**Background**
Commuters, students and office workers want a reusable bottle for cold drinks that they can open and drink from with one hand, then drop into a bag without worry. We need a clear drinking bottle with a flip lid and a carrying loop. We plan to sell 100,000 a year.

**Goals**
- Holds at least 500 ml. The level is visible, and four drinking stages are marked.
- One thumb opens it with 15 N or less. The lid then swings fully open unaided and stays clear of the face.
- One hand shuts it with 40 N or less, and the shut lid bears a push of 50 N on its top.
- The drinking opening is at least 15 mm across and pours without gulping.
- The filling opening is at least 45 mm across, for ice and a brush.
- The carrying loop is at least 230 mm round inside, to pass a hand.
- It stands softly and quietly on a desk, and stays standing when the lid springs open, even when empty.

**Constraints**
- Height at most 220 mm. With the loop held aside, the lower 120 mm fits a holder or pocket 90 mm across.
- Empty mass at most 220 g.
- Shut, it does not leak in any position, with up to 0.1 bar inside.
- It can be secured so that 50 N on the opening control does not open it.
- The loop and its anchorage carry 100 N.
- The open lid withstands 30 N at its tip, pushing it further open.
- It is washed at up to 70 °C. Every surface that the drink touches can be reached with a finger or a bottle brush, without tools.
- Wetted materials are suitable for food contact (EU 10/2011 for plastics).
- Works cost is at most 4 euros, tooling apart.
- No outside part has to fit the bottle's neck.

**Design reasoning**

**What the brief really asks**

Two demands pull against each other. The lid must open at 15 N, yet resist 50 N in a bag. No spring does both, so the lid needs a separate lock. The other hard loads are 100 N on the loop, 50 N on the shut lid, 30 N on the open cover and 0.1 bar behind the seals.

**A clear body of 75 mm**

The body is 75 mm across with a 1.8 mm wall. The main cylinder holds about π × 35.4² × 126 mm = 500 ml, and shoulder and neck bring the total to about 571 ml at the rim. A 520 ml fill therefore stops some 22 mm below the rim. A wider body would be shorter, but harder to grip.

Glass is clear and washes well. The bottle contains about 70 cm³ of wall, so glass would weigh some 175 g against about 85 g in copolyester, and the product would pass 220 g. Ordinary PET softens too near 70 °C. I choose copolyester, blow-moulded in a mould that parts through the axis. The drinking scale is engraved 0.25 mm deep in the back, where it leaves the mould in the direction of pull.

The neck is 54 mm inside and carries a coarse 60 × 4 thread. A silicone boot guards the base and stands on a sole 60 mm across.

**Drinking from a spout**

A straw would allow one-handed drinking, but a tube narrow enough to suck through cannot give a 15 mm opening, and it is one more thing to brush. A direct spout with an 18.8 mm bore does. A separate vent behind it lets air in while the lips close the spout.

A vent as a chimney, 13 mm long with a 2 mm bore, could only be rinsed. Widened for a brush, it would sooner dribble. So the vent is a low rim on the deck, 4 mm long. It is 3 mm at its narrowest and 5 mm at its lower end, and the bristles of a bottle brush need to reach only 2 mm in from each end. The price is a plug 21 mm long, carried on a 17 mm peg in the cover.

**Why the lid's body is two pieces**

The lid needs a thread inside and a button pocket, lock window and hinge tower outside. One moulding would need an unscrewing core as well as slides. The cost aim decides against that: the thread is stripped off its core instead. A stripped thread must sit in a round wall that is free to swell.

So a round PP spout cap carries thread, deck, spout and vent, and a PP collar carries the mechanisms. The cap clicks into the collar. Two keys take the screwing torque, and a thumb pushes the cap out for washing. The price is a shallow thread: the flanks overlap by only 0.65 mm, over two turns.

**Sealing without a heavy thumb**

The neck gasket is beaded silicone, 2.5 mm thick and squeezed to 2.0 mm, or 20%. Screwing supplies the force.

The spout has only the thumb. A solid 40 Shore A pad, squeezed 20% over the spout's rim, pushes back with about 1.7 MPa × 0.2 × 116 mm² = 39 N. The spout lies 46 mm from the hinge and the middle of the top cap 41 mm, so a thumb there would need 44 N for the pad alone. That breaks the 40 N limit.

I use a 1.8 mm lip with air behind it, bent up 0.8 mm by the rim. It pushes back with an estimated 11 N. Over the 394 mm² inside the rim's outer edge, that holds about 0.28 bar. A plug on the same silicone piece shuts the vent. Squeezed 20% over the vent's rim, it pushes back with about 1.7 MPa × 0.2 × 14 mm² = 5 N.

**A hook that its own load cannot open**

The seal's lip, and its vent plug with an estimated 5 N, lift the cover's front ledge against a hook on the button with about (11 × 46 + 5 × 27) / 79 = 8 N. The contact lies almost straight above the button's pin, so this force hardly turns the button. The hook overlaps the ledge by 1.5 mm. A lug on the deck stands 0.3 mm behind the cover's rim, so the ledge cannot be pushed back off the hook.

Pressing the lower end rocks the button 12.5° and clears the hook by 0.35 mm. The lower edge moves 13 × sin 12.5° = 2.8 mm. As the hook clears, the spring gives about 6.6 N at 9 mm. With some 15 N mm of friction, a thumb 10 mm below the pin needs about 7.5 N.

**A lock in the thumb's path**

The lock slider puts a solid bolt tip between the button's foot and the collar. It moves 5° round the collar, or 3.1 mm. A thumb force of 50 N, 10 mm below the pin, becomes 65 N at the foot, 7.65 mm below it. Over about 1.5 × 1.7 mm that is 25 MPa, or 33 with the thumb at the button's lower edge; acetal yields at about 65. Behind the tip, the collar's PP wall takes the force over about 1.4 × 3.8 mm, or 12 to 16 MPa, at most about half of PP's yield strength. Button and slider are both acetal, for its low friction and its spring.

**Throwing the cover open, gently**

At 110° the cover would still stand up behind the spout, towards the face. It opens to 175° instead, where its highest edge lies more than 4 mm below the spout's lips.

The cover's weight asks about 9.3 N mm at the start. The torsion spring gives 14.7 N mm shut and 5.4 open. That releases a mean 10 N mm × 3.05 rad = 31 mJ. A stronger spring would throw harder and rock an empty bottle further.

Two heels, 16 mm from the pin, stop the cover against the tower. With 30 N at the tip, 82 mm out, they carry about 154 N together. That puts roughly 9 MPa on the pin holes in the two 3 mm knuckles.

**The loop's path to the bottle**

Webbing 25 mm wide and 1.5 mm thick is sewn and riveted into a folded imitation-leather tab on a 3 mm steel bar. At 100 N the bar sees about 290 N mm, or 110 MPa, and the collar's cheeks about 6 MPa. From there the pull goes through the collar's seat, up under the spout cap's deck, and through the thread to the bottle.

**Making 100,000 a year**

At this volume moulds pay for every plastic piece.

- Collar, spout cap, cover, top cap, button and slider are injection-moulded. Their walls are drafted, and slides form the pockets and cross holes.
- The cover is clear copolyester with a main wall of 1.8 mm. It is gated in a post under the top cap, out of sight. That post also helps to carry the 50 N push into the roof.
- Boot, gasket and spout seal are compression-moulded silicone, post-cured for food contact.
- The tab is die-cut. The webbing keeps its woven edges and is cut with heat.
- Both springs are coiled from stainless wire.

Pins are stock ISO 2338 dowels, 3 × 22 twice and 3 × 28 once, pressed into 2.85 mm holes. Cover and button turn on theirs in 3.2 mm holes. The rivet is bought too.

**Order of assembly**

1. Stretch the boot on the bottle.
2. Button the seal into the cover and snap on the top cap.
3. Fold, sew and rivet the tab over the webbing.
4. Lay the slider in the collar, click in the spout cap and fit the gasket.
5. Place the hinge spring and cover; a jig holds the spring wound while the pin goes in.
6. Fit the button spring, button and pin, then the strap and its bar.
7. Screw the lid on.

**Check against the brief**

- Capacity: met, 571 ml to the rim against 500. Clear wall and four marks: met.
- Height: met, 196 of 220 mm. Lower part: met, 79.2 of 90 mm over the boot with the loop aside.
- Mass: met, about 195 of 220 g.
- Drinking opening: met, 18.8 mm against 15. Filling opening: met, 54 mm against 45. Steady pouring: to be tested, and with it whether the 3 mm vent dribbles.
- Loop: met, over 250 mm round inside against 230. Its 100 N: to be tested, since the pull is off-centre on collar and thread.
- Opening force: about 7.5 N by calculation, to be tested. The push on the lock slider is still to be worked out from its detent arm. Shutting force: estimated at 25 N, to be tested. The 50 N push on the shut lid: to be tested.
- Opening angle: met, 175°. Swinging there unaided: to be tested; I expect it, with 14.7 N mm of spring against 9.3 of weight at the start, where it pulls hardest. Staying there while drinking: to be tested; I expect the cover to hold until the bottle is tipped about 135°.
- Soft footing: met by the boot. Standing when empty: to be tested. I expect 5 to 8° of rocking and tipping at 11°, a small margin. If it falls, the boot needs a sole wider than 60 mm.
- Leakage at 0.1 bar: to be tested. The spout lip is bent, not squeezed like a normal gasket. With 0.3 mm of moulding scatter it may lift at only 0.17 bar.
- Lock at 50 N: to be tested. I expect more than 0.6 mm of hook to remain.
- Open cover at 30 N: to be tested; the pin holes are lightly stressed, but bending at the knuckles' roots has yet to be calculated, and the cover's sharp inside corners must be rounded.
- Washing: met for reach. Spout cap, gasket and seal come out by hand, and a bottle brush reaches the whole of the 4 mm long vent from its two ends. 70 °C is to be tested.
- Food contact: food grades are specified, migration to be tested.
- Cost: not costed; pieces and assembly must be priced against the 4 euros before moulds are ordered. The stripped thread, stock dowels and stock webbing serve it.

Two more points stay open. The thread overlap can fall to 0.45 mm at the loose end of the tolerances, and its hold under the loop's 100 N must be worked out for that. The collar's mould also shuts off without lean between the strap cheeks, which will wear it; the collar must be given some lean there.

design.py (build123d, millimetres) builds the pieces and their assembly, and ends with product, the parts list, where each made piece names the folder of its shop programs. Its other words: bodies: what moves as one, the first standing still; joins: how the copies of a body hold; joints: a tree, each at 0 in the pose drawn; after: joints that move first; holds_by: the pair that keeps a setting, or hand, or load; stops: copies that meet at the end of a range; followers: pushed along until they touch; springs: their two ends; cables: drawn only; order: each copy with the way it comes from, and how far; show: about six seconds of the product at work; comes_out: pulls right out; limbs: a latch, tab or flap that bends as part of its piece; yearly: how many are made in a year; spec: the ratings, loads, sizes and flows of such a product; turn: leaves its place by turning; lead: screwed in along its way. Part 1 of 2:

FILE: design.py
"""Clear 520 ml drinking bottle with a push-button flip lid, a lock slider and a wrist strap."""
from math import asin, cos, dist, radians, sin, sqrt, tan

from build123d import *


WALL, DRAFT = 1.8, 1
PLAY = 0.3  # between moulded pieces that pass each other
GATE_ROOM = 0.6  # for the vestige of a gate that faces another piece

# Boot
BOOT_R, BOOT_FOOT_R, BOOT_H = 39.5, 39, 43
BOOT_CORNER, BOOT_BAND = 12, 5
BOOT_FLOOR, BOOT_STRETCH, AIR_HOLE = 2, 0.8, 8
STAND_R, STAND_RISE = 30, 2.4  # a sole wide enough to stand at 10 degrees, empty and open

# Lid: a collar, and a threaded spout cap that clicks into it and is pushed out to wash; heights from the collar's lower edge
LID_Z, LID_H, LID_R, LID_EDGE_R = 142.5, 22, 36, 35.5
FRONT_Y, FRAME_W, SILL = -41, 22, 3
SPOUT_R, SPOUT_BASE_R, SPOUT_STEP, SPOUT_TOP = 11.2, 13.5, 35, 41.3
SPOUT_Y, DECK, DECK_R, DECK_FLAT, CAP_PLAY = -5, 2, 34, -32.9, 0.15
GATE_FLAT = DECK_R - GATE_ROOM  # at the back of the deck; keeps the gate's vestige off the collar
SKIRT_IN, BACK_SHIFT = 33.8, 6  # the collar's bore
SLEEVE_OUT, SLEEVE_IN, SLEEVE_Z = 31.9, 30.2, 2
KEY_W, KEY_T, KEY_Z, GUIDE_T, CLICK, CLICK_Z = 4, 1.2, 11, 1.3, 0.6, 4.5  # a key and a barb on each side of the sleeve
VENT_Y, VENT_TOP, VENT_R, VENT_D = 14, 24, 2.6, 3  # behind the spout; short, so that a brush reaches all of its bore
FLOOR_Y, STOP_Y, STOP_W, STOP_Z = -34, -35, 3.6, 6.8  # the button's pocket
LUG_ARC, LUG_T, LUG_H = 25, 2.4, 3.5  # backs the cover behind its latch
TOWER_W, FORK_W = 28.6, 21.4  # the tower, outside and inside, at the hinge
CHEEKS_W, STRAP_ROOM, CHEEK_H = 22.8, 16.2, 15  # and at the strap
DECK_Z, CEILING = LID_Z + LID_H, LID_H - DECK
SEAT_R, SEAT_Z = SLEEVE_OUT + CAP_PLAY, CEILING - WALL

# Neck gasket
GASKET_SEAT_R, GASKET_R, GASKET_T, GASKET_BACK = 25.6, 29.2, 2.5, 1.6
GASKET_BEAD_R, GASKET_BEAD = 27.6, 1.2
GASKET_STRETCH, GASKET_SQUEEZE = 0.55, 0.5

# Bottle, heights from its base
BODY_R, BASE_R, BASE_CORNER = 37.5, 37, 10
SHOULDER_Z, THROAT_Z, THROAT_R = 129, 135, 30.5
FLANGE_R, FLANGE_Z, FLANGE_H = 35, 137.5, 2.3
TICKS, TICK_W, SCALE_FROM = (54.5, 69, 89.5, 110), 7, 42
LINE_W, LINE_DEPTH = 0.6, 0.25
PUSH_UP, NECK_R = 1.2, 28.8
RIM_Z = LID_Z + CEILING - GASKET_T + GASKET_SQUEEZE - BOOT_FLOOR

# Neck thread 60 x 4, right hand; the lid's ridge stands 1 high, the most that strips off a core
THREAD_R, CAP_THREAD_R, THREAD_Z = 30, 29.35, 147.5
PITCH, TURNS, CREST, FLANK = 4, 2, 1, 28

# Pins of hinge, button and strap: stainless dowels, ISO 2338 m6; places are (y, z) on the lid
PIN_D, PIN_L, HINGE_PIN_L, PIN_CHAMFER = 3, 22, 28, 0.3
PIN_TIGHT, PIN_FREE = 2.85, 3.2
HINGE, PIVOT, STRAP_BAR = (41, 26), (-37, 17), (42.5, 4.5)
HINGE_UP = HINGE[1] - LID_H

# Cover and top cap, heights from the deck
COVER_R, BELLY, WAIST, CROWN_R = 35, (34.7, 7.5), (23.7, 13.5), 23.2
ROOF_Z, HOOD_Z, SCOOP_Z, SCOOP_DEPTH = 24, 9.5, 20, 0.6
CAP_R, CAP_H, CAP_CORNER = 23.5, 7.5, 4.5
RING_R, RING_T, RING_H = 21, 1.1, 5.2  # the top cap's snap
BEAD, BEAD_Z, BEAD_W = 0.55, 3.3, 8
RIB_T, RIB_H = 1.1, 3  # on the roof
RIB_END, RIB_RUN = RING_R - 2, 4  # the ribs run out short of the ring, so that it can give behind the barbs
CAP_T, PROP_Y, PROP_R = 2.2, 4, 1.8  # a post props the top cap where the thumb presses the cover home
GATE_GROOVE = 2  # in the top cap, over the gate in the post's tip; a ring, so that the cap fits at any turn
RIM_GAP = 0.6  # lets the cover be pushed past its latch
LEDGE_W, LEDGE_Y = 10, -37.8
SPRING_ROOM, KNUCKLE_R, HEEL_Y, HEEL_Z, OPEN = 14.8, 3.4, -5, 16, 175  # the heel's place is from the hinge
UNDER_ROOF = ROOF_Z - WALL

# Spout seal and the post and peg that carry it, depths under the roof
SEAL_R, HUB_R, DOME_H = 12, 7.8, 1.5
LIP_T, LIP_BEND, SEAL_STRETCH = 1.8, 0.8, 0.2
POST_R, POST_L, HEAD_R, HEAD_H, HEAD_W = 5, 4.5, 6.2, 1.5, 5
PLUG_R, PLUG_TIP, PLUG_SQUEEZE, PLUG_PEG_R = 2.8, 3.5, 0.7, 1.8  # shuts the vent
LIP_LOW = LID_H + UNDER_ROOF - SPOUT_TOP + LIP_BEND
PLUG_L = LID_H + UNDER_ROOF - VENT_TOP + PLUG_SQUEEZE

# Button, from its pivot
BUTTON_W, BUTTON_TOP, BUTTON_LOW = 16.5, 12, -13
BUTTON_CORNER, BUTTON_FACE = 2.5, -4.4
BUTTON_BACK, BUTTON_RIM, FOOT_Z, FOOT_H = -2.3, 2, -8.5, 1.7
HOOK_Z, HOOK_OVER, ROCK = 8.5, 1.5, 12.5
PEG_D, PEG_L, PEG_Z = 3.2, 1.5, -9
POCKET_X = BUTTON_W / 2 + PLAY

# Springs
COIL_D, COIL_WIRE, COIL_TURNS, COIL_FREE = 4.5, 0.45, 3.5, 8
COIL_FITTED = FLOOR_Y - PIVOT[0] - BUTTON_BACK
TORSION_R, TORSION_WIRE, TORSION_PITCH, TORSION_TURNS = 2, 0.55, 0.6, 22.5
TORSION_LEG, PRELOAD = 5, 100  # 15 N mm shut and 5 open: lifts the cover, and leaves the empty bottle standing
LEG_SEAT = TORSION_R + TORSION_WIRE / 2

# Lock: degrees round the collar from the button; the slider's heights are from the middle of its window
LOCK_AT, LOCK_TRAVEL, LOCK_Z, WINDOW_H = 31.5, 5, 10.1, 6
KNOB_W, KNOB_H, KNOB_CORNER, KNOB_R = 7.4, 5.6, 2, 37.2
MARKS_X, MARK_Z = (16.5, 22.5), 2.7
BOLT_LOW, BOLT_TAIL, BOLT_PLAY = -4, 17.5, 0.2
TIP_AT, CRANK_AT, ANVIL_R, TIP_T, TIP_TOP = 9.7, 15.8, 33.4, 1.6, 11.2  # the bolt's cranked tip and the wall that backs it
TIP_LEAD, TIP_RAMP = 0.4, 1  # depth and degrees of the ramp that lifts the tip onto that wall against the thumb
ARM_ROOT, ARM_Z, ARM_H, ARM_END = 15, 4.2, 2.5, -2
BUMP_W, BUMP_H, DETENT, DETENT_PRELOAD = 1.7, 0.9, 0.7, 0.15
BUMP_Z, WINDOW_AT = ARM_Z + ARM_H + BUMP_H, LOCK_AT + LOCK_TRAVEL / 2
BOLT_IN, TIP_OUT = SLEEVE_OUT + BOLT_PLAY, ANVIL_R + BOLT_PLAY / 2 + TIP_T
BOLT_OUT = SKIRT_IN + (SEAT_Z - LOCK_Z) * tan(radians(DRAFT)) - BOLT_PLAY

# Strap, heights from its bar
TAB_W, TAB_NECK, TAB_T = 27, 15.5, 1.5
TAB_END, TAB_SHOULDER = -43, -19.5
WEB_W, WEB_T = 25, 1.5
RIVET_Z, RIVET_HEAD, RIVET_DOME = -35.5, 8, 1.2
SEAM_IN, SEAM_CORNER, SEAM_PEAK, STITCH = 2.5, 3.5, -27, 3
RIVET_HOLE, RIVET_POST = 4, 3
WEB_GAP, LOOP_R, FLARE_R, FLARE, SWING = 0.2, 30, 10, 47, 160  # the loop is 255 round inside, to pass a hand
FOLD_R = WEB_T + WEB_GAP / 2
TAB_FACE = FOLD_R + TAB_T
FLARE_L = (2 * LOOP_R - WEB_T - WEB_GAP - (LOOP_R + FLARE_R) * (1 - cos(radians(FLARE)))) / sin(radians(FLARE))
LOOP_Z = TAB_END - (LOOP_R + FLARE_R) * sin(radians(FLARE)) - FLARE_L * cos(radians(FLARE))

ON_BASE = (Align.CENTER, Align.CENTER, Align.MIN)


def lean(height):
    """How far a drafted wall leans over this height."""
    return height * tan(radians(DRAFT))


def outline(*corners):
    """A face through the corners (u, v) or (u, v, radius)."""
    with BuildSketch() as face:
        Polygon(*[c[:2] for c in corners], align=None)
        for u, v, *radius in corners:
            if any(radius):
                fillet(face.vertices().sort_by_distance((u, v, 0))[0], radius[0])
    return face.sketch


def both_sides(*corners):
    """The same, from the corners of its right half."""
    return outline(*corners, *[(-u, *rest) for u, *rest in reversed(corners)])


def turned(*corners):
    """The solid that the corners (r, z) or (r, z, radius) sweep round the z axis."""
    with BuildPart() as solid:
        with BuildSketch(Plane.XZ):
            add(outline(*corners))
        revolve(axis=Axis.Z)
    return solid.part


def facing(y):
    """The sketch plane at y that faces the front: u is x, v is z."""
    return Plane.XZ.offset(-y)


def thread(root_r, crest_r, z):
    """The ridge of the neck thread, from its start at height z; both ends run out into the wall."""
    half_root, outward = CREST / 2 + abs(crest_r - root_r) * tan(radians(FLANK)), 1 if crest_r > root_r else -1
    section = Plane.XZ * outline((root_r, z - half_root), (crest_r - 0.05 * outward, z - CREST / 2), (crest_r, z + CREST / 2),
                                 (root_r, z + half_root))
    with BuildPart() as turn:
        with BuildLine() as path:
            Helix(PITCH, PITCH, crest_r, center=(0, 0, z))
        sweep(section, path=path.line, is_frenet=True)
    ridge = [Pos(0, 0, n * PITCH) * turn.part for n in range(TURNS)]
    for way, rise in ((-1, 0), (1, TURNS * PITCH)):
        with BuildPart() as end:
            revolve(section, Axis((root_r - 8 * outward, 0, 0), (0, 0, way * outward)), 30)
        ridge.append(Pos(0, 0, rise) * end.part)
    return ridge


def body_r(z):
    return BASE_R + (BODY_R - BASE_R) * z / SHOULDER_Z


def bottle_outside():
    """The bottle as its mould shapes it."""
    flange_top = FLANGE_Z + FLANGE_H
    with BuildPart() as outside:
        add(turned((0, PUSH_UP), (16, PUSH_UP, 15), (24, 0, 8), (BASE_R, 0, BASE_CORNER), (BODY_R, SHOULDER_Z, 6),
                   (THROAT_R, THROAT_Z, 3), (THROAT_R, FLANGE_Z, 0.6), (FLANGE_R, FLANGE_Z, 0.9), (FLANGE_R, flange_top, 0.9),
                   (NECK_R, flange_top, 1), (NECK_R, RIM_Z), (0, RIM_Z)))
        add(thread(NECK_R - 0.3, THREAD_R, THREAD_Z))
        # Drinking scale on the back
        with BuildPart(mode=Mode.SUBTRACT):
            with BuildSketch(facing(BODY_R + 1)):
                with Locations((0, SCALE_FROM)):
                    Rectangle(LINE_W, TICKS[-1] - SCALE_FROM, align=(Align.CENTER, Align.MIN))
                with Locations(*[(0, z) for z in TICKS]):
                    Rectangle(TICK_W, LINE_W)
            extrude(amount=3)
            Cone(BASE_R - LINE_DEPTH, BODY_R - LINE_DEPTH, SHOULDER_Z, align=ON_BASE, mode=Mode.SUBTRACT)
    return outside.part


def make_bottle():
    with BuildPart() as bottle:
        add(bottle_outside())
        add(turned((0, PUSH_UP + WALL), (16.3, PUSH_UP + WALL, 15 + WALL), (24.3, WALL, 8 - WALL),
                   (BASE_R - WALL, WALL, BASE_CORNER - WALL), (BODY_R - WALL, SHOULDER_Z - 0.8, 6 - WALL),
                   (THROAT_R - WALL, THROAT_Z - 0.8, 3 + WALL), (THROAT_R - WALL, FLANGE_Z + 0.6),
                   (NECK_R - WALL, FLANGE_Z + 1.5, 2), (NECK_R - WALL, RIM_Z), (0, RIM_Z)), mode=Mode.SUBTRACT)
    return bottle.part


def make_boot():  # its bore is drawn as moulded and its outside as stretched on the bottle
    mouth_r = body_r(BOOT_H - BOOT_FLOOR) - BOOT_STRETCH
    with BuildPart() as boot:
        add(turned((AIR_HOLE / 2, 0), (STAND_R, 0), (BOOT_FOOT_R, STAND_RISE, BOOT_CORNER), (BOOT_R, BOOT_H - BOOT_BAND - 1),
                   (BOOT_R + 0.1, BOOT_H - BOOT_BAND), (BOOT_R, BOOT_H, 1.7), (mouth_r, BOOT_H, 0.5),
                   (BASE_R - BOOT_STRETCH, BOOT_FLOOR, BASE_CORNER - BOOT_STRETCH), (AIR_HOLE / 2, BOOT_FLOOR)))
    return boot.part


def on_collar(angle, r):
    """The sketch plane that faces outward at radius r, so many degrees to the right of the button."""
    return Plane(Rot(Z=angle) * facing(-r).location)


def polar(r, angle):
    """The point (x, y) at radius r, so many degrees to the right of the button."""
    return r * sin(radians(angle)), -r * cos(radians(angle))


def pocket():
    """The room for the button, open at the top, with a recess in its floor for the bolt's tip."""
    with BuildPart() as room:
        with BuildSketch(Plane.XY.offset(STOP_Z)):
            add(outline((POCKET_X - STOP_W, FLOOR_Y), (POCKET_X, FLOOR_Y), (POCKET_X, -SLEEVE_IN), (POCKET_X - STOP_W, -SLEEVE_IN)))
            Circle(ANVIL_R, mode=Mode.SUBTRACT)
        extrude(amount=TIP_TOP - STOP_Z)
        with BuildSketch(facing(FLOOR_Y)):
            add(both_sides((POCKET_X, SILL, BUTTON_CORNER + PLAY), (POCKET_X, LID_H + 1)))
        extrude(amount=FLOOR_Y - FRONT_Y + 1, taper=-0.7)
    return room.part


def window():
    """The room that the knob sweeps through the collar. Its left end runs straight to the front, its right end flares."""
    wall_r, unlocked = SKIRT_IN + lean(SEAT_Z - LOCK_Z), radians(LOCK_AT + LOCK_TRAVEL)
    left = wall_r * sin(radians(LOCK_AT) - asin(KNOB_W / 2 / wall_r))
    with BuildPart() as room:
        for y in (-24, -35):
            right = (KNOB_W / 2 - y * sin(unlocked)) / cos(unlocked)
            with BuildSketch(facing(y)):
                with Locations(((left + right) / 2, LOCK_Z + (WINDOW_H - KNOB_H) / 2 - 0.05)):  # the detent holds the knob down on the sill
                    RectangleRounded(right - left, WINDOW_H, KNOB_CORNER)
        loft()
    return room.part


def padlock(shut):
    """The mark for one position of the lock."""
    with BuildSketch() as mark:
        with Locations((0, 1)):
            SlotOverall(3, 2, rotation=90)
            SlotOverall(2, 1, rotation=90, mode=Mode.SUBTRACT)
        if not shut:
            with Locations((-0.7, 1.2)):
                Rectangle(1, 0.8, mode=Mode.SUBTRACT)
        RectangleRounded(2.6, 2, 0.3)
        Rectangle(0.5, 1, mode=Mode.SUBTRACT)
    return mark.sketch


def heel(z):
    """The point (y, z) of the cover's heel so far above the hinge, from the hinge."""
    return HEEL_Y - lean(z), z


def tower_side():
    """The outline (y, z) of the tower, whose back edge lies on the heel of the open cover."""
    def stop(height):
        point = Vector(0, *heel(height)).rotate(Axis.X, -OPEN)
        return HINGE[0] + point.Y, HINGE[1] + point.Z
    top = stop(-4.5)
    return outline((31, 0), (STRAP_BAR[0] + 4.5, 0, 4), stop(HEEL_Z), (*top, 4), (HINGE[0] - 4.2, top[1], 4), (HINGE[0] - 6, LID_H), (31, LID_H))

def make_collar():
    middle, half = LID_H / 2, FRAME_W / 2
    with BuildPart() as collar:
        # Barrel
        add(turned((0, 0), (LID_EDGE_R, 0, 0.5), (LID_R + 0.1, middle, 70), (LID_EDGE_R, LID_H, 0.5), (0, LID_H)))
        # Button frame, blended into the barrel
        with BuildSketch():
            add(both_sides((half, FRONT_Y, 1), (half + 0.5, -34.7, 2.5), (half + 5, -31.5)))
        extrude(amount=LID_H)
        # Tower: two cheeks that carry the strap and stop the cover, and spread to take the hinge
        with BuildPart():
            with BuildSketch(facing(HINGE[0])):
                add(outline((STRAP_ROOM / 2 + lean(CHEEK_H), 0), (CHEEKS_W / 2, 0), (CHEEKS_W / 2, CHEEK_H - 1.5), (TOWER_W / 2, LID_H - 1.5),
                            (TOWER_W / 2, LID_H + 10), (FORK_W / 2 + lean(10), LID_H + 10), (FORK_W / 2, LID_H - 0.5), (STRAP_ROOM / 2, CHEEK_H)))
                mirror(about=Plane.YZ)
            extrude(amount=12, both=True)
            with BuildSketch(Plane.YZ):
                add(tower_side())
            extrude(amount=TOWER_W, both=True, mode=Mode.INTERSECT)
        # Shelf for the hinge spring's leg, and the drafted wall under it
        with BuildPart():
            with Locations((0, 0, middle - 1)):
                Cone(LID_R + 0.05, LID_R + 0.2, middle + 1, align=ON_BASE)
            with BuildSketch(Plane.YZ):
                add(outline((LID_R - 1, CEILING), (HINGE[0] - 3, CEILING), (HINGE[0] - 3.1, HINGE[1] - LEG_SEAT),
                            (COVER_R + 0.5, HINGE[1] - LEG_SEAT), (COVER_R + 0.4, LID_H), (LID_R - 1, LID_H)))
            extrude(amount=STRAP_ROOM, both=True)
            with BuildSketch(Plane.XY.offset(CHEEK_H - 6)):
                with Locations((0, HINGE[0])):
                    Rectangle(STRAP_ROOM + 0.4, 20)
            extrude(amount=LID_H, taper=DRAFT, mode=Mode.INTERSECT)
        # Gusset, sloped to the strap when it is swung right up
        with BuildPart():
            with BuildSketch(Plane.XY.offset(CEILING)):
                with Locations((0, LID_R - 1.5)):
                    Rectangle(2, 9.5, align=(Align.CENTER, Align.MIN))
            extrude(amount=-CEILING, taper=DRAFT)
            split(bisect_by=Plane((0, *STRAP_BAR), z_dir=(0, cos(radians(SWING)), sin(radians(SWING)))).offset(TAB_FACE + 0.2))
        # Bore, with room for the bolt's crank, and the seat and the recess for the spout cap's deck
        add(turned((0, 0), (SKIRT_IN + lean(SEAT_Z), 0), (SKIRT_IN, SEAT_Z), (0, SEAT_Z)), mode=Mode.SUBTRACT)
        with BuildSketch(Plane.XY.offset(TIP_TOP)):
            crank = CRANK_AT + LOCK_TRAVEL
            add(outline(polar(BOLT_IN, 13), polar(TIP_OUT + 0.2, 13), polar(TIP_OUT + 0.2, crank - 0.5), polar(SKIRT_IN, crank + 4.5),
                        polar(BOLT_IN, crank)))
        extrude(amount=-TIP_TOP, taper=-DRAFT, mode=Mode.SUBTRACT)
        with BuildSketch(Plane.XY.offset(CEILING)):
            add(deck_outline(CAP_PLAY))
        extrude(amount=DECK, taper=-DRAFT, mode=Mode.SUBTRACT)
        # What bears on the sleeve: a thicker wall behind the tower, the pocket's floor and two guides for each key
        with BuildPart():
            with Locations((0, 0, 0.5)):
                Cylinder(SKIRT_IN + 0.6, SEAT_Z - 0.5, align=ON_BASE)
            with Locations((0, -BACK_SHIFT)):
                Cone(SEAT_R + BACK_SHIFT + lean(SEAT_Z), SEAT_R + BACK_SHIFT, SEAT_Z, align=ON_BASE, mode=Mode.SUBTRACT)
        with BuildSketch(Plane.XY.offset(SEAT_Z)):
            edge, bevel = BUTTON_W / 2 + 0.2, 3.4  # the bevel lets the bolt's tip pass when the slider is put in
            add(outline((-edge, FLOOR_Y - 2), (edge, FLOOR_Y - 2), (edge, -ANVIL_R),
                        (edge - bevel * tan(radians(LOCK_AT + LOCK_TRAVEL)), bevel - ANVIL_R), (-edge, bevel - ANVIL_R)))
        extrude(amount=-SEAT_Z, taper=DRAFT)
        with BuildSketch(Plane.XY.offset(SEAT_Z)):
            with GridLocations(2 * DECK_R - 2, KEY_W + 2 * CAP_PLAY + GUIDE_T, 2, 2):
                Rectangle(3.5, GUIDE_T)
        extrude(amount=CLICK_Z - SEAT_Z, taper=0.7)
        add(turned((0, 0), (SEAT_R + 0.25, 0), (SEAT_R - 0.02, CEILING - 0.4), (SEAT_R + 0.3, CEILING), (0, CEILING)), mode=Mode.SUBTRACT)
        with BuildSketch(Plane.XY.offset(SEAT_Z)):
            Rectangle(2 * (SLEEVE_OUT + KEY_T + PLAY), KEY_W + 2 * CAP_PLAY)
        extrude(amount=WALL, taper=-2, mode=Mode.SUBTRACT)
        # Pocket with its cored sill, the button's two stops and a peg for its spring
        add(pocket(), mode=Mode.SUBTRACT)
        with BuildSketch():
            add(both_sides((half - WALL, FRONT_Y + WALL, 1), (half - WALL, STOP_Y - 0.6, 1)))
        extrude(amount=SILL - WALL, mode=Mode.SUBTRACT)
        with BuildSketch(facing(FLOOR_Y)):
            with Locations((0, STOP_Z)):
                with GridLocations(2 * POCKET_X - STOP_W + 0.2, 0, 2, 1):
                    Rectangle(STOP_W + 0.2, STOP_Z - SILL + 0.5, align=(Align.CENTER, Align.MAX))
        extrude(amount=FLOOR_Y - STOP_Y)
        with BuildSketch(facing(FLOOR_Y)):
            with Locations((0, PIVOT[1] + PEG_Z)):
                Circle(PEG_D / 2)
        extrude(amount=PEG_L, taper=3)
        # Lock window and its marks
        add(window(), mode=Mode.SUBTRACT)
        with BuildPart():
            with BuildSketch(facing(-25)):
                for x in MARKS_X:
                    with Locations((x, MARK_Z)):
                        add(padlock(shut=x == MARKS_X[0]))
            extrude(amount=10)
            add(turned((LID_EDGE_R - 0.5, 0), (LID_EDGE_R + 0.4, 0), (LID_R + 0.2, 6), (LID_EDGE_R - 0.5, 6)), mode=Mode.INTERSECT)
        # Tooth whose flanks press on the slider's bump at both ends of its travel
        flank, tip = BUMP_W / 2 - 0.1, LOCK_Z + BUMP_Z - DETENT
        flat = polar(BOLT_IN + 0.3, LOCK_TRAVEL / 2)[0] - 0.1 - (DETENT - DETENT_PRELOAD) * flank / BUMP_H
        with BuildSketch(on_collar(WINDOW_AT, BOLT_IN + 0.3)):
            add(both_sides((flat, tip), (flat + flank, tip + BUMP_H), (flat + flank, SEAT_Z)))
        extrude(amount=2)
        # Holes for the three pins
        with BuildSketch(Plane.YZ):
            with Locations(HINGE, PIVOT, STRAP_BAR):
                Circle(PIN_TIGHT / 2)
        extrude(amount=TOWER_W, both=True, mode=Mode.SUBTRACT)
    return collar.part


def deck_outline(play=0):
    """Round, with a flat in front, so that the spout cap goes into the collar one way only."""
    with BuildSketch() as deck:
        Circle(DECK_R + play)
        split(bisect_by=facing(DECK_FLAT - play), keep=Keep.BOTTOM)
    return deck.sketch


def make_spout_cap():  # the lid's wetted part; a round piece of its own, as the press strips threads and cannot unscrew a core
    bore_r, barb_r = SPOUT_R - WALL, SLEEVE_OUT + CAP_PLAY + CLICK
    flank_to_flank = CREST + (THREAD_R - CAP_THREAD_R) * tan(radians(FLANK)) + 0.05
    with BuildPart() as cap:
        # A key for the screwing torque and a barb that clicks under its guides, on each side
        with BuildSketch(facing(0)):
            add(both_sides((SLEEVE_OUT, KEY_Z - 2), (SLEEVE_OUT + KEY_T, KEY_Z), (SLEEVE_OUT + KEY_T, CEILING)))
        extrude(amount=KEY_W / 2, both=True)
        with BuildPart():
            add(turned((0, SLEEVE_Z), (SLEEVE_OUT - 0.3, SLEEVE_Z), (barb_r, CLICK_Z - 0.6), (barb_r, CLICK_Z - 0.3), (SLEEVE_OUT, CLICK_Z + 0.35),
                       (0, CLICK_Z + 0.35)))
            Box(2 * DECK_R, 2 * KEY_W, LID_H, mode=Mode.INTERSECT)
        # Sleeve with its thread, deck, and the gasket's seat
        add(turned((0, SLEEVE_Z), (SLEEVE_OUT - 0.3, SLEEVE_Z), (SLEEVE_OUT, SLEEVE_Z + 1), (SLEEVE_OUT, CEILING), (0, CEILING)))
        add(turned((0, SLEEVE_Z), (SLEEVE_IN + 0.2, SLEEVE_Z), (SLEEVE_IN, CEILING), (0, CEILING)), mode=Mode.SUBTRACT)
        add(thread(SLEEVE_IN + 0.3, CAP_THREAD_R, BOOT_FLOOR + THREAD_Z - flank_to_flank - LID_Z))
        with BuildSketch(Plane.XY.offset(CEILING)):
            add(deck_outline())
            split(bisect_by=facing(GATE_FLAT))
        extrude(amount=DECK)
        add(turned((GASKET_SEAT_R, CEILING), (GASKET_SEAT_R, CEILING - 3, 0.5), (GASKET_SEAT_R - 1.2, CEILING - 3, 0.5),
                   (GASKET_SEAT_R - 1.4, CEILING)))
        # Spout
        with Locations((0, SPOUT_Y)):
            add(turned((0, LID_H - 1), (SPOUT_BASE_R + 2, LID_H - 1), (SPOUT_BASE_R + 2, LID_H), (SPOUT_BASE_R, LID_H, 1),
                       (SPOUT_BASE_R - 0.3, SPOUT_STEP - 1.5, 4), (SPOUT_R + 0.1, SPOUT_STEP + 1.5, 4), (SPOUT_R, SPOUT_TOP, 0.7), (0, SPOUT_TOP)))
            add(turned((0, CEILING), (SPOUT_BASE_R - WALL, CEILING), (SPOUT_BASE_R - WALL - 0.3, SPOUT_STEP - 2, 3),
                       (bore_r + 0.1, SPOUT_STEP + 1, 5), (bore_r, SPOUT_TOP, 0.7), (bore_r + 0.9, SPOUT_TOP),
                       (bore_r + 0.9, SPOUT_TOP + 1), (0, SPOUT_TOP + 1)), mode=Mode.SUBTRACT)
        # Vent, which lets air in while the lips close the spout
        with Locations((0, VENT_Y)):
            add(turned((0, LID_H), (VENT_R + 0.5, LID_H), (VENT_R, VENT_TOP, 0.8), (0, VENT_TOP)))
            add(turned((0, CEILING), (VENT_D / 2 + 1, CEILING), (VENT_D / 2, VENT_TOP), (0, VENT_TOP)), mode=Mode.SUBTRACT)
        # Lug inside the cover's rim, so that the ledge cannot be pushed back off the hook
        with BuildSketch(Plane.XZ.rotated((0, 0, -90 - LUG_ARC / 2))):
            r = COVER_R - WALL - PLAY
            add(outline((r, LID_H), (r - 0.1, LID_H + 2), (r - 1, LID_H + LUG_H), (r - LUG_T + 0.2, LID_H + LUG_H), (r - LUG_T, LID_H)))
        revolve(axis=Axis.Z, revolution_arc=LUG_ARC)
    return cap.part


def make_neck_gasket():  # 40 Shore A; the bead gives 20% under about 2 N m on the lid
    bore_r = GASKET_SEAT_R - GASKET_STRETCH
    with BuildPart() as gasket:
        with BuildSketch(Plane.XZ):
            add(outline((bore_r, 0), (GASKET_R, 0), (GASKET_R, -GASKET_BACK), (bore_r, -GASKET_BACK)))
            with Locations((GASKET_BEAD_R, GASKET_BEAD - GASKET_T)):
                Circle(GASKET_BEAD)
        revolve(axis=Axis.Z)
    return gasket.part


def bell(inset):
    """The corners of the cover's wall, so far inside its outer face."""
    drop = inset * tan(radians(30))
    return [(COVER_R - inset, RIM_GAP), (BELLY[0] - inset, BELLY[1] - drop, 7 - inset),
            (WAIST[0] - inset, WAIST[1] - drop, 8 + inset), (CROWN_R - inset, ROOF_Z - inset, 0.5)]


def quarters(*corners):
    """Four pieces, each as wide as a head of the seal's post, of the ring that the corners (r, z) sweep."""
    with BuildPart() as pieces:
        with BuildSketch():
            with PolarLocations(0, 2, 0, 180):
                Rectangle(3 * HEAD_R, HEAD_W)
        extrude(amount=2 * POST_L, both=True)
        add(turned(*corners), mode=Mode.INTERSECT)
    return pieces.part


def post_heads():
    top = HEAD_H - POST_L
    return quarters((POST_R - 0.5, top), (HEAD_R, top), (HEAD_R, top - 0.6), (POST_R + 0.3, -POST_L), (POST_R - 0.5, -POST_L))


def head_slots():
    top = HEAD_H - POST_L
    return quarters((POST_R - 0.1, top), (HEAD_R + 0.05, top), (HEAD_R + 0.15, WALL), (POST_R - 0.2, WALL))


def make_cover():
    bridge_z, ledge_z = HINGE_UP + LEG_SEAT, PIVOT[1] + HOOK_Z - LID_H
    with BuildPart() as cover:
        # Hood over the button
        with BuildSketch(facing(FRONT_Y)):
            add(both_sides((FRAME_W / 2, -2), (FRAME_W / 2, HOOD_Z, 5)))
        extrude(amount=-14, taper=-2)
        fillet(cover.faces().sort_by(Axis.Y)[0].edges(), 0.8)
        with BuildSketch(facing(FRONT_Y + 14)):
            add(both_sides((POCKET_X, -3), (POCKET_X, PIVOT[1] + BUTTON_TOP + RIM_GAP - LID_H, BUTTON_CORNER + PLAY)))
        extrude(amount=15, taper=-DRAFT, mode=Mode.SUBTRACT)
        split(bisect_by=Plane.XY.offset(RIM_GAP))
        # Catch ledge with its lead-in
        with BuildSketch(Plane.YZ):
            add(outline((LEDGE_Y + 4, RIM_GAP), (LEDGE_Y + 1, RIM_GAP), (LEDGE_Y, ledge_z - 1.2, 1), (LEDGE_Y, ledge_z), (LEDGE_Y + 4, ledge_z)))
        extrude(amount=LEDGE_W / 2, both=True)
        # Two knuckles that rise to a long heel, and a bridge between them for the spring's leg
        with BuildPart():
            with BuildSketch(Plane.YZ):
                with Locations((HINGE[0], HINGE_UP)):
                    add(outline((-22, PLAY - LEG_SEAT), (0, PLAY - LEG_SEAT), (0, KNUCKLE_R), (*heel(KNUCKLE_R + 0.7), 0.8),
                                (*heel(HEEL_Z + 1), 1), (-22, HEEL_Z + 1.5)))
                    Circle(KNUCKLE_R)
                    Circle(PIN_FREE / 2, mode=Mode.SUBTRACT)
            extrude(amount=FORK_W / 2 - PLAY, both=True)
            with BuildSketch(facing(HINGE[0])):
                add(both_sides((SPRING_ROOM / 2 + lean(bridge_z), 0), (SPRING_ROOM / 2, bridge_z), (SPRING_ROOM / 2 + lean(20), bridge_z + 20)))
            extrude(amount=25, both=True, mode=Mode.SUBTRACT)
            with Locations((0, HINGE[0] - 1.5, bridge_z)):
                Box(SPRING_ROOM + 1, 12, WALL, align=(Align.CENTER, Align.MAX, Align.MIN))
        with BuildPart():  # the wall under them is drafted the other way
            add(turned((0, RIM_GAP), (COVER_R + 0.05, RIM_GAP), (COVER_R + 0.15, bridge_z), (0, bridge_z)))
            with Locations((0, COVER_R)):
                Box(FORK_W - 2 * PLAY, 10, ROOF_Z, mode=Mode.INTERSECT)
        add(turned((0, RIM_GAP), *bell(0), (0, ROOF_Z)))
        add(turned((0, RIM_GAP), *bell(WALL), (0, UNDER_ROOF)), mode=Mode.SUBTRACT)
        # Finger scoop under the top cap
        with Locations((0, CROWN_R + SCOOP_DEPTH, SCOOP_Z)):
            Torus(2 * CROWN_R + 2.6, 2.5, rotation=(0, 0, 90), mode=Mode.SUBTRACT)
        # Ribs that keep the roof from giving way under the seal, and the top cap's prop
        with BuildPart():
            with BuildSketch(Plane.XY.offset(ROOF_Z)):
                with Locations((0, SPOUT_Y)):
                    with PolarLocations(0, 2, 45, 180):
                        Rectangle(RIB_T, 3 * RING_R)
            extrude(amount=RIB_H)
            with Locations((0, 0, ROOF_Z)):
                Cone(RIB_END, RIB_END - RIB_RUN, RIB_H, align=ON_BASE, mode=Mode.INTERSECT)
        with BuildSketch(Plane.XY.offset(ROOF_Z)):
            with Locations((0, PROP_Y)):
                Circle(PROP_R)
        extrude(amount=CAP_H - CAP_T, taper=DRAFT)
        # Ring with four barbs for the top cap
        with BuildPart():
            with BuildSketch(Plane.XY.offset(ROOF_Z)):
                with PolarLocations(RING_R, 4, 45):
                    Rectangle(RING_R, BEAD_W)
            extrude(amount=RING_H)
            with Locations((0, 0, ROOF_Z)):
                add(turned((RING_R - 0.5, BEAD_Z), (RING_R, BEAD_Z), (RING_R + BEAD, BEAD_Z + 0.3), (RING_R + BEAD, BEAD_Z + 0.6),
                           (RING_R, RING_H), (RING_R - 0.5, RING_H)), mode=Mode.INTERSECT)
        with Locations((0, 0, ROOF_Z)):
            add(turned((RING_R - RING_T - 0.1, 0), (RING_R, 0), (RING_R, RING_H), (RING_R - RING_T, RING_H)))
        # Post for the seal; the steel that forms its four heads leaves slots in the roof, which drain the top cap
        with Locations((0, SPOUT_Y, UNDER_ROOF)):
            add(turned((POST_R - 1.4, 0), (POST_R, 0), (POST_R - 0.05, -POST_L), (POST_R - 1.3, -POST_L)))
            add(post_heads())
            add(head_slots(), mode=Mode.SUBTRACT)
        # Peg for the vent's plug
        with Locations((0, VENT_Y, UNDER_ROOF)):
            add(turned((0, 0), (PLUG_PEG_R, 0), (PLUG_PEG_R - lean(PLUG_L - PLUG_TIP), PLUG_TIP - PLUG_L, 0.5), (0, PLUG_TIP - PLUG_L)))
    return cover.part


def make_top_cap():
    bore_r, bead_r, ceiling = RING_R + BEAD + 0.1, RING_R + 0.1, CAP_H - CAP_T
    inner, outer = PROP_Y - GATE_GROOVE / 2, PROP_Y + GATE_GROOVE / 2
    with BuildPart() as cap:
        add(turned((0, CAP_H), (CAP_R - 0.15, CAP_H, CAP_CORNER), (CAP_R, 0, 0.5), (bore_r, 0), (bead_r, BEAD_Z - 1), (bead_r, BEAD_Z),
                   (bore_r, BEAD_Z + 0.3), (bore_r - 0.05, ceiling, 0.6), (0, ceiling)))
        # Groove that clears the vestige of the cover's gate; the prop bears on both sides of it
        add(turned((inner, ceiling), (outer, ceiling), (outer - 0.1, ceiling + GATE_ROOM, 0.3), (inner + 0.1, ceiling + GATE_ROOM, 0.3)),
            mode=Mode.SUBTRACT)
    return cap.part


def make_spout_seal():  # 40 Shore A; the lip has air behind it, and is drawn as moulded: the spout bends it up
    bore_r, lip_top, plug_y = POST_R - SEAL_STRETCH, LIP_T - LIP_LOW, VENT_Y - SPOUT_Y
    with BuildPart() as seal:
        # Domed cup that buttons over the cover's post, and its lip
        add(turned((0, -POST_L - 0.2), (HUB_R, -POST_L - 0.2), (HUB_R, -LIP_LOW, 0.5), (SEAL_R, -LIP_LOW, 0.5), (SEAL_R, lip_top, 0.5),
                   (HUB_R, lip_top, 0.5), (HUB_R, 0, 0.5), (0, 0)))
        add(dome(HUB_R, DOME_H + 0.7).moved(Pos(0, 0, -POST_L - 0.2) * Rot(X=180)))
        add(turned((0, 0), (bore_r, 0), (bore_r, HEAD_H - POST_L), (HEAD_R, HEAD_H - POST_L), (HEAD_R, -POST_L, 0.5), (0, -POST_L)),
            mode=Mode.SUBTRACT)
        # Tail with the vent's plug
        with Locations((0, plug_y, lip_top - LIP_T / 2)):
            Box(PLUG_R, plug_y - SEAL_R + 0.7, LIP_T - 0.6, align=(Align.CENTER, Align.MAX, Align.CENTER))
        with Locations((0, plug_y)):
            add(turned((0, 0), (PLUG_R, 0, 0.5), (PLUG_R, -PLUG_L, 1.5), (0, -PLUG_L)))
            plug_bore, peg_l = PLUG_PEG_R - SEAL_STRETCH, PLUG_L - PLUG_TIP
            Cone(plug_bore - lean(peg_l), plug_bore + lean(peg_l), 2 * peg_l, mode=Mode.SUBTRACT)
    return seal.part


def dome(r, height):
    with BuildPart() as solid:
        with BuildSketch(Plane.XZ):
            with BuildLine():
                TangentArc((0, height), (r, 0), tangent=(1, 0))
                Polyline((r, 0), (0, 0), (0, height))
            make_face()
        revolve(axis=Axis.Z)
    return solid.part

def make_button():
    floor, hook = FLOOR_Y - PIVOT[0], LEDGE_Y + HOOK_OVER - PIVOT[0]
    stop = lambda z: (STOP_Y - PIVOT[0] + z * sin(radians(ROCK))) / cos(radians(ROCK))  # lies on the collar's stop when pressed
    low, top, half = BUTTON_LOW - 1, BUTTON_TOP + 1, BUTTON_W / 2
    with BuildPart() as button:
        with BuildSketch(facing(BUTTON_FACE - 0.1)):
            add(both_sides((half, BUTTON_LOW, BUTTON_CORNER), (half, BUTTON_TOP, BUTTON_CORNER)))
        extrude(amount=-10, taper=DRAFT)
        # Crowned face; behind it the ramped hook, the rest and the stop
        with BuildSketch(Plane.YZ):
            with BuildLine():
                ThreePointArc((BUTTON_FACE + 0.5, low), (BUTTON_FACE, (low + top) / 2), (BUTTON_FACE + 0.5, top))
                Polyline((BUTTON_FACE + 0.5, top), (hook - 2.7, top), (hook, HOOK_Z + 0.5), (hook, 6), (2.5, 4.2), (floor, 4), (floor, 0),
                         (2.1, -2.1), (0.3, -3.6), (stop(-10.5), -10.5), (stop(low), low), (BUTTON_FACE + 0.5, low))
            make_face()
        extrude(amount=BUTTON_W, both=True, mode=Mode.INTERSECT)
        fillet(button.faces().sort_by(Axis.Y)[0].edges(), 0.7)
        # Hollow back, whose upper wall is the hook's holding face
        with BuildSketch(facing(BUTTON_BACK)):
            add(both_sides((half - BUTTON_RIM, BUTTON_LOW + 1.3, 1), (half - BUTTON_RIM, HOOK_Z, 1)))
        extrude(amount=-8, taper=-DRAFT, mode=Mode.SUBTRACT)
        with BuildSketch(facing(BUTTON_BACK)):
            with Locations((0, PEG_Z)):
                Circle(PEG_D / 2)
        extrude(amount=-PEG_L, taper=3)
        # Foot on the right rim, which bears on the bolt's tip
        with BuildPart():
            with BuildSketch(Plane.YZ.offset(half - BUTTON_RIM + 0.1)):
                add(outline((-1, FOOT_Z - 1.7), (2.1, FOOT_Z), (3, FOOT_Z + 0.05), (3, FOOT_Z + FOOT_H), (-1, FOOT_Z + FOOT_H + 0.8)))
            extrude(amount=BUTTON_RIM - 0.3)
            with Locations((0, -PIVOT[0])):
                Cylinder(TIP_OUT + BOLT_PLAY / 2, 2 * LID_H, mode=Mode.SUBTRACT)
        # Nib at the lower edge
        with Locations((0, BUTTON_BACK - 0.3, BUTTON_LOW)):
            Box(1.4, 1.2, 0.8)
        with BuildSketch(Plane.YZ):
            Circle(PIN_FREE / 2)
        extrude(amount=BUTTON_W, both=True, mode=Mode.SUBTRACT)
    return button.part


def make_lock_slider():
    arm_top, slit, shoulder = ARM_Z + ARM_H, ARM_Z - 1.2, 0.7 - LID_R
    shoe = SEAT_Z - LOCK_Z - PLAY
    with BuildPart() as slider:
        # Curved bolt: its ends run under the collar's seat, and the detent's arm ends over the knob
        with BuildSketch(facing(-25)):
            add(outline((-15, BOLT_LOW), (BOLT_TAIL, BOLT_LOW, 1), (BOLT_TAIL, shoe, 0.5), (ARM_ROOT, shoe, 0.5), (ARM_ROOT, arm_top, 0.4),
                        (BUMP_W / 2, arm_top), (0.1, BUMP_Z), (-0.1, BUMP_Z), (-BUMP_W / 2, arm_top), (ARM_END, arm_top), (ARM_END, ARM_Z),
                        (ARM_ROOT, ARM_Z, 0.5), (ARM_ROOT, slit, 0.5), (ARM_END - 1.2, slit, 0.5), (ARM_END - 1.2, shoe, 0.5), (-15, shoe)))
        extrude(amount=10)
        with BuildSketch(Plane.XZ.rotated((0, 0, CRANK_AT - LOCK_AT - 90))):
            add(outline((BOLT_IN, -10), (BOLT_OUT + lean(10), -10), (BOLT_OUT - lean(10), 10), (BOLT_IN, 10)))
        revolve(axis=Axis.Z, revolution_arc=60, mode=Mode.INTERSECT)
        # Its tip is cranked out between the button's foot and the pocket's floor, and has a lead-in for each
        with BuildSketch(Plane.XY.offset(STOP_Z + PLAY - LOCK_Z).rotated((0, 0, -LOCK_AT))):
            add(outline(polar(TIP_OUT - TIP_T, TIP_AT + TIP_RAMP), polar(TIP_OUT - TIP_T + TIP_LEAD, TIP_AT),
                        polar(TIP_OUT - 0.5, TIP_AT), polar(TIP_OUT, TIP_AT + 1), polar(TIP_OUT, CRANK_AT - 0.8),
                        polar(BOLT_OUT - 0.2, CRANK_AT + 4.2), polar(TIP_OUT - TIP_T, CRANK_AT)))
        extrude(amount=TIP_TOP - STOP_Z - 2 * PLAY)
        # Knob
        with BuildSketch(facing(shoulder)) as foot:
            RectangleRounded(KNOB_W, KNOB_H, KNOB_CORNER)
        with BuildSketch(facing(-KNOB_R)):
            RectangleRounded(4.6, KNOB_H - 0.4, KNOB_CORNER - 0.4)
        loft()
        fillet(slider.faces().sort_by(Axis.Y)[0].edges(), 0.5)
        extrude(foot.sketch, amount=-2.2)
        # Cored from behind
        with BuildSketch(facing(shoulder - 0.3)):
            RectangleRounded(KNOB_W - 3.6, KNOB_H - 3.2, 0.8)
        extrude(amount=-5, taper=-2, mode=Mode.SUBTRACT)
    return slider.part


def make_pin(length=PIN_L):  # ISO 2338 m6, stainless
    with BuildPart() as pin:
        Cylinder(PIN_D / 2, length, align=ON_BASE)
        chamfer(pin.edges().filter_by(GeomType.CIRCLE), PIN_CHAMFER)
    return pin.part


def make_hinge_pin():
    return make_pin(HINGE_PIN_L)


def make_button_spring():  # the coil is drawn as a tube of its fitted length
    with BuildPart() as spring:
        with BuildSketch():
            Circle(COIL_D / 2)
            Circle(COIL_D / 2 - COIL_WIRE, mode=Mode.SUBTRACT)
        extrude(amount=COIL_FITTED)
    return spring.part


def torsion_path():
    """The hinge spring's wire: the leg on the lid, the coil about x, the leg under the cover."""
    length = TORSION_PITCH * TORSION_TURNS
    frame = Plane((-length / 2, 0, 0), x_dir=(0, 0, -1), z_dir=(1, 0, 0))
    coil = frame * Edge.make_helix(TORSION_PITCH, length, TORSION_R)
    leg = lambda t: Vector(0, (coil % t).Y, (coil % t).Z).normalized() * TORSION_LEG
    return [Edge.make_line(coil @ 0 - leg(0), coil @ 0), coil, Edge.make_line(coil @ 1, coil @ 1 + leg(1))]


def make_hinge_spring():  # as wound up under the shut cover
    path = Wire(torsion_path())
    with BuildPart() as spring:
        with BuildSketch(Plane(path @ 0, z_dir=path % 0)):
            Circle(TORSION_WIRE / 2)
        sweep(path=path)
    return spring.part


def tab_half():
    """The corners (x, z) of one side of the tab, from its end up to its neck."""
    return [(TAB_W / 2, TAB_END, 2), (TAB_W / 2, TAB_SHOULDER, 1), (TAB_NECK / 2, TAB_SHOULDER + 3, 3)]


def make_strap_tab():
    with BuildPart() as tab:
        with BuildSketch(Plane.YZ):
            with BuildLine():
                Line((-FOLD_R - TAB_T / 2, TAB_END), (-FOLD_R - TAB_T / 2, 0))
                JernArc((-FOLD_R - TAB_T / 2, 0), (0, 1), FOLD_R + TAB_T / 2, -180)
                Line((FOLD_R + TAB_T / 2, 0), (FOLD_R + TAB_T / 2, TAB_END))
            trace(line_width=TAB_T)
        extrude(amount=TAB_W, both=True)
        with BuildSketch(Plane.XZ):
            add(both_sides(*tab_half(), (TAB_NECK / 2, 2 * TAB_FACE)))
            with Locations((0, RIVET_Z)):
                Circle(RIVET_HOLE / 2, mode=Mode.SUBTRACT)
        extrude(amount=2 * TAB_FACE, both=True, mode=Mode.INTERSECT)
    return tab.part


def make_strap():
    y = (WEB_T + WEB_GAP) / 2
    with BuildPart() as strap:
        with BuildSketch(Plane.YZ):
            with BuildLine():
                front = Line((-y, TAB_SHOULDER), (-y, LOOP_Z))
                loop = JernArc(front @ 1, front % 1, LOOP_R, 180 + FLARE)
                back = Line(loop @ 1, loop @ 1 + (loop % 1) * FLARE_L)
                flare = JernArc(back @ 1, back % 1, FLARE_R, -FLARE)
                Line(flare @ 1, (y, TAB_SHOULDER))
            trace(line_width=WEB_T)
        extrude(amount=WEB_W / 2, both=True)
        with BuildSketch(Plane.XZ):
            with Locations((0, RIVET_Z)):
                Circle(RIVET_HOLE / 2)
        extrude(amount=TAB_FACE, both=True, mode=Mode.SUBTRACT)
    return strap.part


def rivet_head():
    return turned((0, 0), (RIVET_HEAD / 2, 0), (RIVET_HEAD / 2, 0.3), (RIVET_HEAD / 2 - 1.2, RIVET_DOME, 3), (0, RIVET_DOME))


def make_rivet_cap():  # cap and post are hollow pressings, drawn solid
    with BuildPart() as cap:
        add(rivet_head())
        with BuildSketch():
            Circle(RIVET_HOLE / 2)
            Circle(RIVET_POST / 2, mode=Mode.SUBTRACT)
        extrude(amount=-TAB_FACE)
    return cap.part


def make_rivet_post():
    with BuildPart() as post:
        add(rivet_head())
        with BuildSketch():
            Circle(RIVET_POST / 2)
        extrude(amount=0.3 - 2 * TAB_FACE)
    return post.part


def on_lid(place, x=0):
    """The point of the product at a place (y, z) on the lid."""
    return [x, place[0], LID_Z + place[1]]


def stitches():
    """Each stitch of the seam round the tab's border and of its peak, on both faces."""
    x, low, top = TAB_W / 2 - SEAM_IN, TAB_END + SEAM_IN, TAB_SHOULDER - 1.5
    seam = [(-x, low), (-x, top - SEAM_CORNER), (SEAM_CORNER - x, top), (x - SEAM_CORNER, top), (x, top - SEAM_CORNER), (x, low),
            (-x, low), (0, SEAM_PEAK), (x, low)]
    for y in (-TAB_FACE, TAB_FACE):
        for ends in zip(seam, seam[1:]):
            a, b = (Vector(on_lid(STRAP_BAR)) + Vector(u, y, v) for u, v in ends)
            count = round(dist(*ends) / STITCH)
            for n in range(count):
                yield {"d": 0.4, "finish": "#77756f plastic",
                       "through": [["strap", list(a + (b - a) * (n + t) / count), list((b - a).normalized())] for t in (0.15, 0.85)]}


lock = Pos(0, 0, LID_Z + LOCK_Z) * Rot(Z=LOCK_AT)

if __name__ == "__main__":
    hanging = Pos(on_lid(STRAP_BAR))
    pin = make_pin()
    assembly = Compound(children=[
        Pos(0, 0, BOOT_FLOOR) * make_bottle(),  # Bottle-1
        Pos(0, 0, 0) * make_boot(),  # Boot-1
        Pos(0, 0, LID_Z) * make_collar(),  # Collar-1
        Pos(0, 0, LID_Z) * make_spout_cap(),  # Spout cap-1
        Pos(0, 0, LID_Z + CEILING) * make_neck_gasket(),  # Neck gasket-1
        Pos(0, 0, DECK_Z) * make_cover(),  # Cover-1
        Pos(0, 0, DECK_Z + ROOF_Z) * make_top_cap(),  # Top cap-1
        Pos(0, SPOUT_Y, DECK_Z + UNDER_ROOF) * make_spout_seal(),  # Spout seal-1
        Pos(on_lid(HINGE)) * make_hinge_spring(),  # Hinge spring-1
        Pos(on_lid(PIVOT)) * make_button(),  # Button-1
        Pos(on_lid((FLOOR_Y, PIVOT[1] + PEG_Z))) * Rot(X=90) * make_button_spring(),  # Button spring-1
        lock * make_lock_slider(),  # Lock slider-1
        Pos(on_lid(HINGE, -HINGE_PIN_L / 2)) * Rot(Y=90) * make_hinge_pin(),  # Hinge pin-1
        *[Pos(on_lid(place, -PIN_L / 2)) * Rot(Y=90) * pin for place in (PIVOT, STRAP_BAR)],  # Pin
        hanging * make_strap_tab(),  # Strap tab-1
        hanging * make_strap(),  # Strap-1
        hanging * Pos(0, -TAB_FACE, RIVET_Z) * Rot(X=90) * make_rivet_cap(),  # Rivet cap-1
        hanging * Pos(0, TAB_FACE, RIVET_Z) * Rot(X=-90) * make_rivet_post(),  # Rivet post-1
    ])

GREY, DARK = "#c4c3c2 plastic", "#92908f plastic"
outward = [*polar(1, LOCK_AT), 0]
arm_root = lock * Pos(ARM_ROOT - 0.6, -sqrt((BOLT_IN + 0.9) ** 2 - ARM_ROOT ** 2), ARM_Z + ARM_H / 2)
drinking = {"unlock": LOCK_TRAVEL, "press": ROCK, "flip": OPEN}
lower_leg, _, upper_leg = torsion_path()
product = {
    "name": "Clear 520 ml bottle with flip lid",
    "yearly": 100000,
    "pieces": {  # the wetted plastics are food grade, and the silicone is post-cured
        "Bottle": {"folder": "bottle", "material": "copolyester", "finish": "clear"},
        "Boot": {"folder": "boot", "material": "silicone", "finish": "#bebdbc plastic"},
        "Collar": {"folder": "collar", "material": "PP", "finish": GREY},
        "Spout cap": {"folder": "spout_cap", "material": "PP", "finish": GREY},
        "Neck gasket": {"folder": "neck_gasket", "material": "silicone", "finish": "#e6e6e4 plastic"},
        "Cover": {"folder": "cover", "material": "copolyester", "finish": "clear"},
        "Top cap": {"folder": "top_cap", "material": "PP", "finish": GREY},
        "Spout seal": {"folder": "spout_seal", "material": "silicone", "finish": "clear"},
        "Hinge spring": {"folder": "hinge_spring", "material": "stainless spring steel 301", "finish": "stainless steel"},
        "Button": {"folder": "button", "material": "acetal (POM)", "finish": DARK},
        "Button spring": {"folder": "button_spring", "material": "stainless steel 304", "finish": "stainless steel"},
        "Lock slider": {"folder": "lock_slider", "material": "acetal (POM)", "finish": DARK},
        "Pin": {"bought": f"ISO2338 {PIN_D}x{PIN_L}", "material": "stainless steel 304", "finish": "stainless steel"},
        "Hinge pin": {"bought": f"ISO2338 {PIN_D}x{HINGE_PIN_L}", "material": "stainless steel 304", "finish": "stainless steel"},
        "Strap tab": {"folder": "strap_tab", "material": "leather", "finish": "#c2c0bf plastic"},  # imitation leather
        "Strap": {"folder": "strap", "material": "fabric", "finish": "#e6d9cb plastic"},  # polyester webbing, woven to its width
        "Rivet cap": {"bought": "double-cap rivet, head 8, grip 6: cap", "material": "brass C260", "finish": "chrome", "grams": 0.3},
        "Rivet post": {"bought": "double-cap rivet, head 8, grip 6: post", "material": "brass C260", "finish": "chrome", "grams": 0.4},
    },
    "bodies": {
        "bottle": ["Bottle-1", "Boot-1"],
        "lid": ["Collar-1", "Spout cap-1", "Neck gasket-1", "Hinge pin-1", "Pin-1", "Pin-2", "Hinge spring-1", "Button spring-1"],
        "strap": ["Strap tab-1", "Strap-1", "Rivet cap-1", "Rivet post-1"],
        "cover": ["Cover-1", "Top cap-1", "Spout seal-1"],
        "button": ["Button-1"],
        "slider": ["Lock slider-1"],
    },
    "joins": [
        ["Boot-1", "Bottle-1", "press"], ["Neck gasket-1", "Spout cap-1", "press"],  # stretched on by hand, and come off to wash
        *[[pin, "Collar-1", "press"] for pin in ("Hinge pin-1", "Pin-1", "Pin-2")],
        ["Top cap-1", "Cover-1", "snap"],
        ["Spout seal-1", "Cover-1", "snap"],  # buttoned over the post from inside the cover, and comes off to wash
        ["Spout cap-1", "Collar-1", "snap"],  # strap and latch pull the collar up against the deck; the keys take the torque
        ["Strap-1", "Strap tab-1", "sew"],
        ["Rivet cap-1", "Rivet post-1", "crimp"],  # the post's tip spreads inside the cap and is drawn straight
    ],
    "joints": [
        {"name": "unscrew", "type": "screw", "on": "bottle", "moves": "lid", "at": [0, 0, LID_Z], "axis": [0, 0, 1], "pitch": PITCH,
         "range": [0, 360 * TURNS], "comes_out": True, "holds_by": ["Neck gasket-1", "Bottle-1"]},
        # The slider has no pin: it runs in a curved channel about the bottle's axis
        {"name": "unlock", "type": "hinge", "on": "lid", "moves": "slider", "at": [0, 0, LID_Z + LOCK_Z], "axis": [0, 0, 1],
         "range": [0, LOCK_TRAVEL], "holds_by": ["detent", "Collar-1"]},
        {"name": "press", "type": "hinge", "on": "lid", "moves": "button", "at": on_lid(PIVOT), "axis": [1, 0, 0], "range": [0, ROCK],
         "after": {"unlock": LOCK_TRAVEL}},
        {"name": "flip", "type": "hinge", "on": "lid", "moves": "cover", "at": on_lid(HINGE), "axis": [-1, 0, 0], "range": [0, OPEN],
         "after": {"unlock": LOCK_TRAVEL, "press": ROCK}, "holds_by": ["Button-1", "Cover-1"]},
        {"name": "swing", "type": "hinge", "on": "lid", "moves": "strap", "at": on_lid(STRAP_BAR), "axis": [1, 0, 0], "range": [0, SWING],
         "holds_by": "hand"},
    ],
    "limbs": [{"name": "detent", "of": "Lock slider-1", "at": list(arm_root.position), "axis": outward, "range": [0, 2.8],
               "box": [[ARM_END - 0.5, -BOLT_OUT - 1, ARM_Z - 0.2], [ARM_ROOT - 0.6, -BOLT_IN + 5, BUMP_Z + 0.2]]}],
    "followers": [{"joint": "detent", "between": ["detent", "Collar-1"], "toward": -1}],
    "stops": [
        {"joint": "unlock", "at": 0, "between": ["Lock slider-1", "Collar-1"]},
        {"joint": "unlock", "at": LOCK_TRAVEL, "between": ["Lock slider-1", "Collar-1"]},
        {"joint": "press", "at": 0, "between": ["Button-1", "Collar-1"]},
        {"joint": "press", "at": ROCK, "between": ["Button-1", "Collar-1"]},
        {"joint": "flip", "at": OPEN, "between": ["Cover-1", "Collar-1"]},
    ],
    "springs": [
        {"copy": "Button spring-1", "from": ["lid", on_lid((FLOOR_Y, PIVOT[1] + PEG_Z))],
         "to": ["button", on_lid((PIVOT[0] + BUTTON_BACK, PIVOT[1] + PEG_Z))]},
        {"copy": "Hinge spring-1", "from": ["lid", list(lower_leg @ 0 + Vector(on_lid(HINGE)))],
         "to": ["cover", list(upper_leg @ 1 + Vector(on_lid(HINGE)))]},
    ],
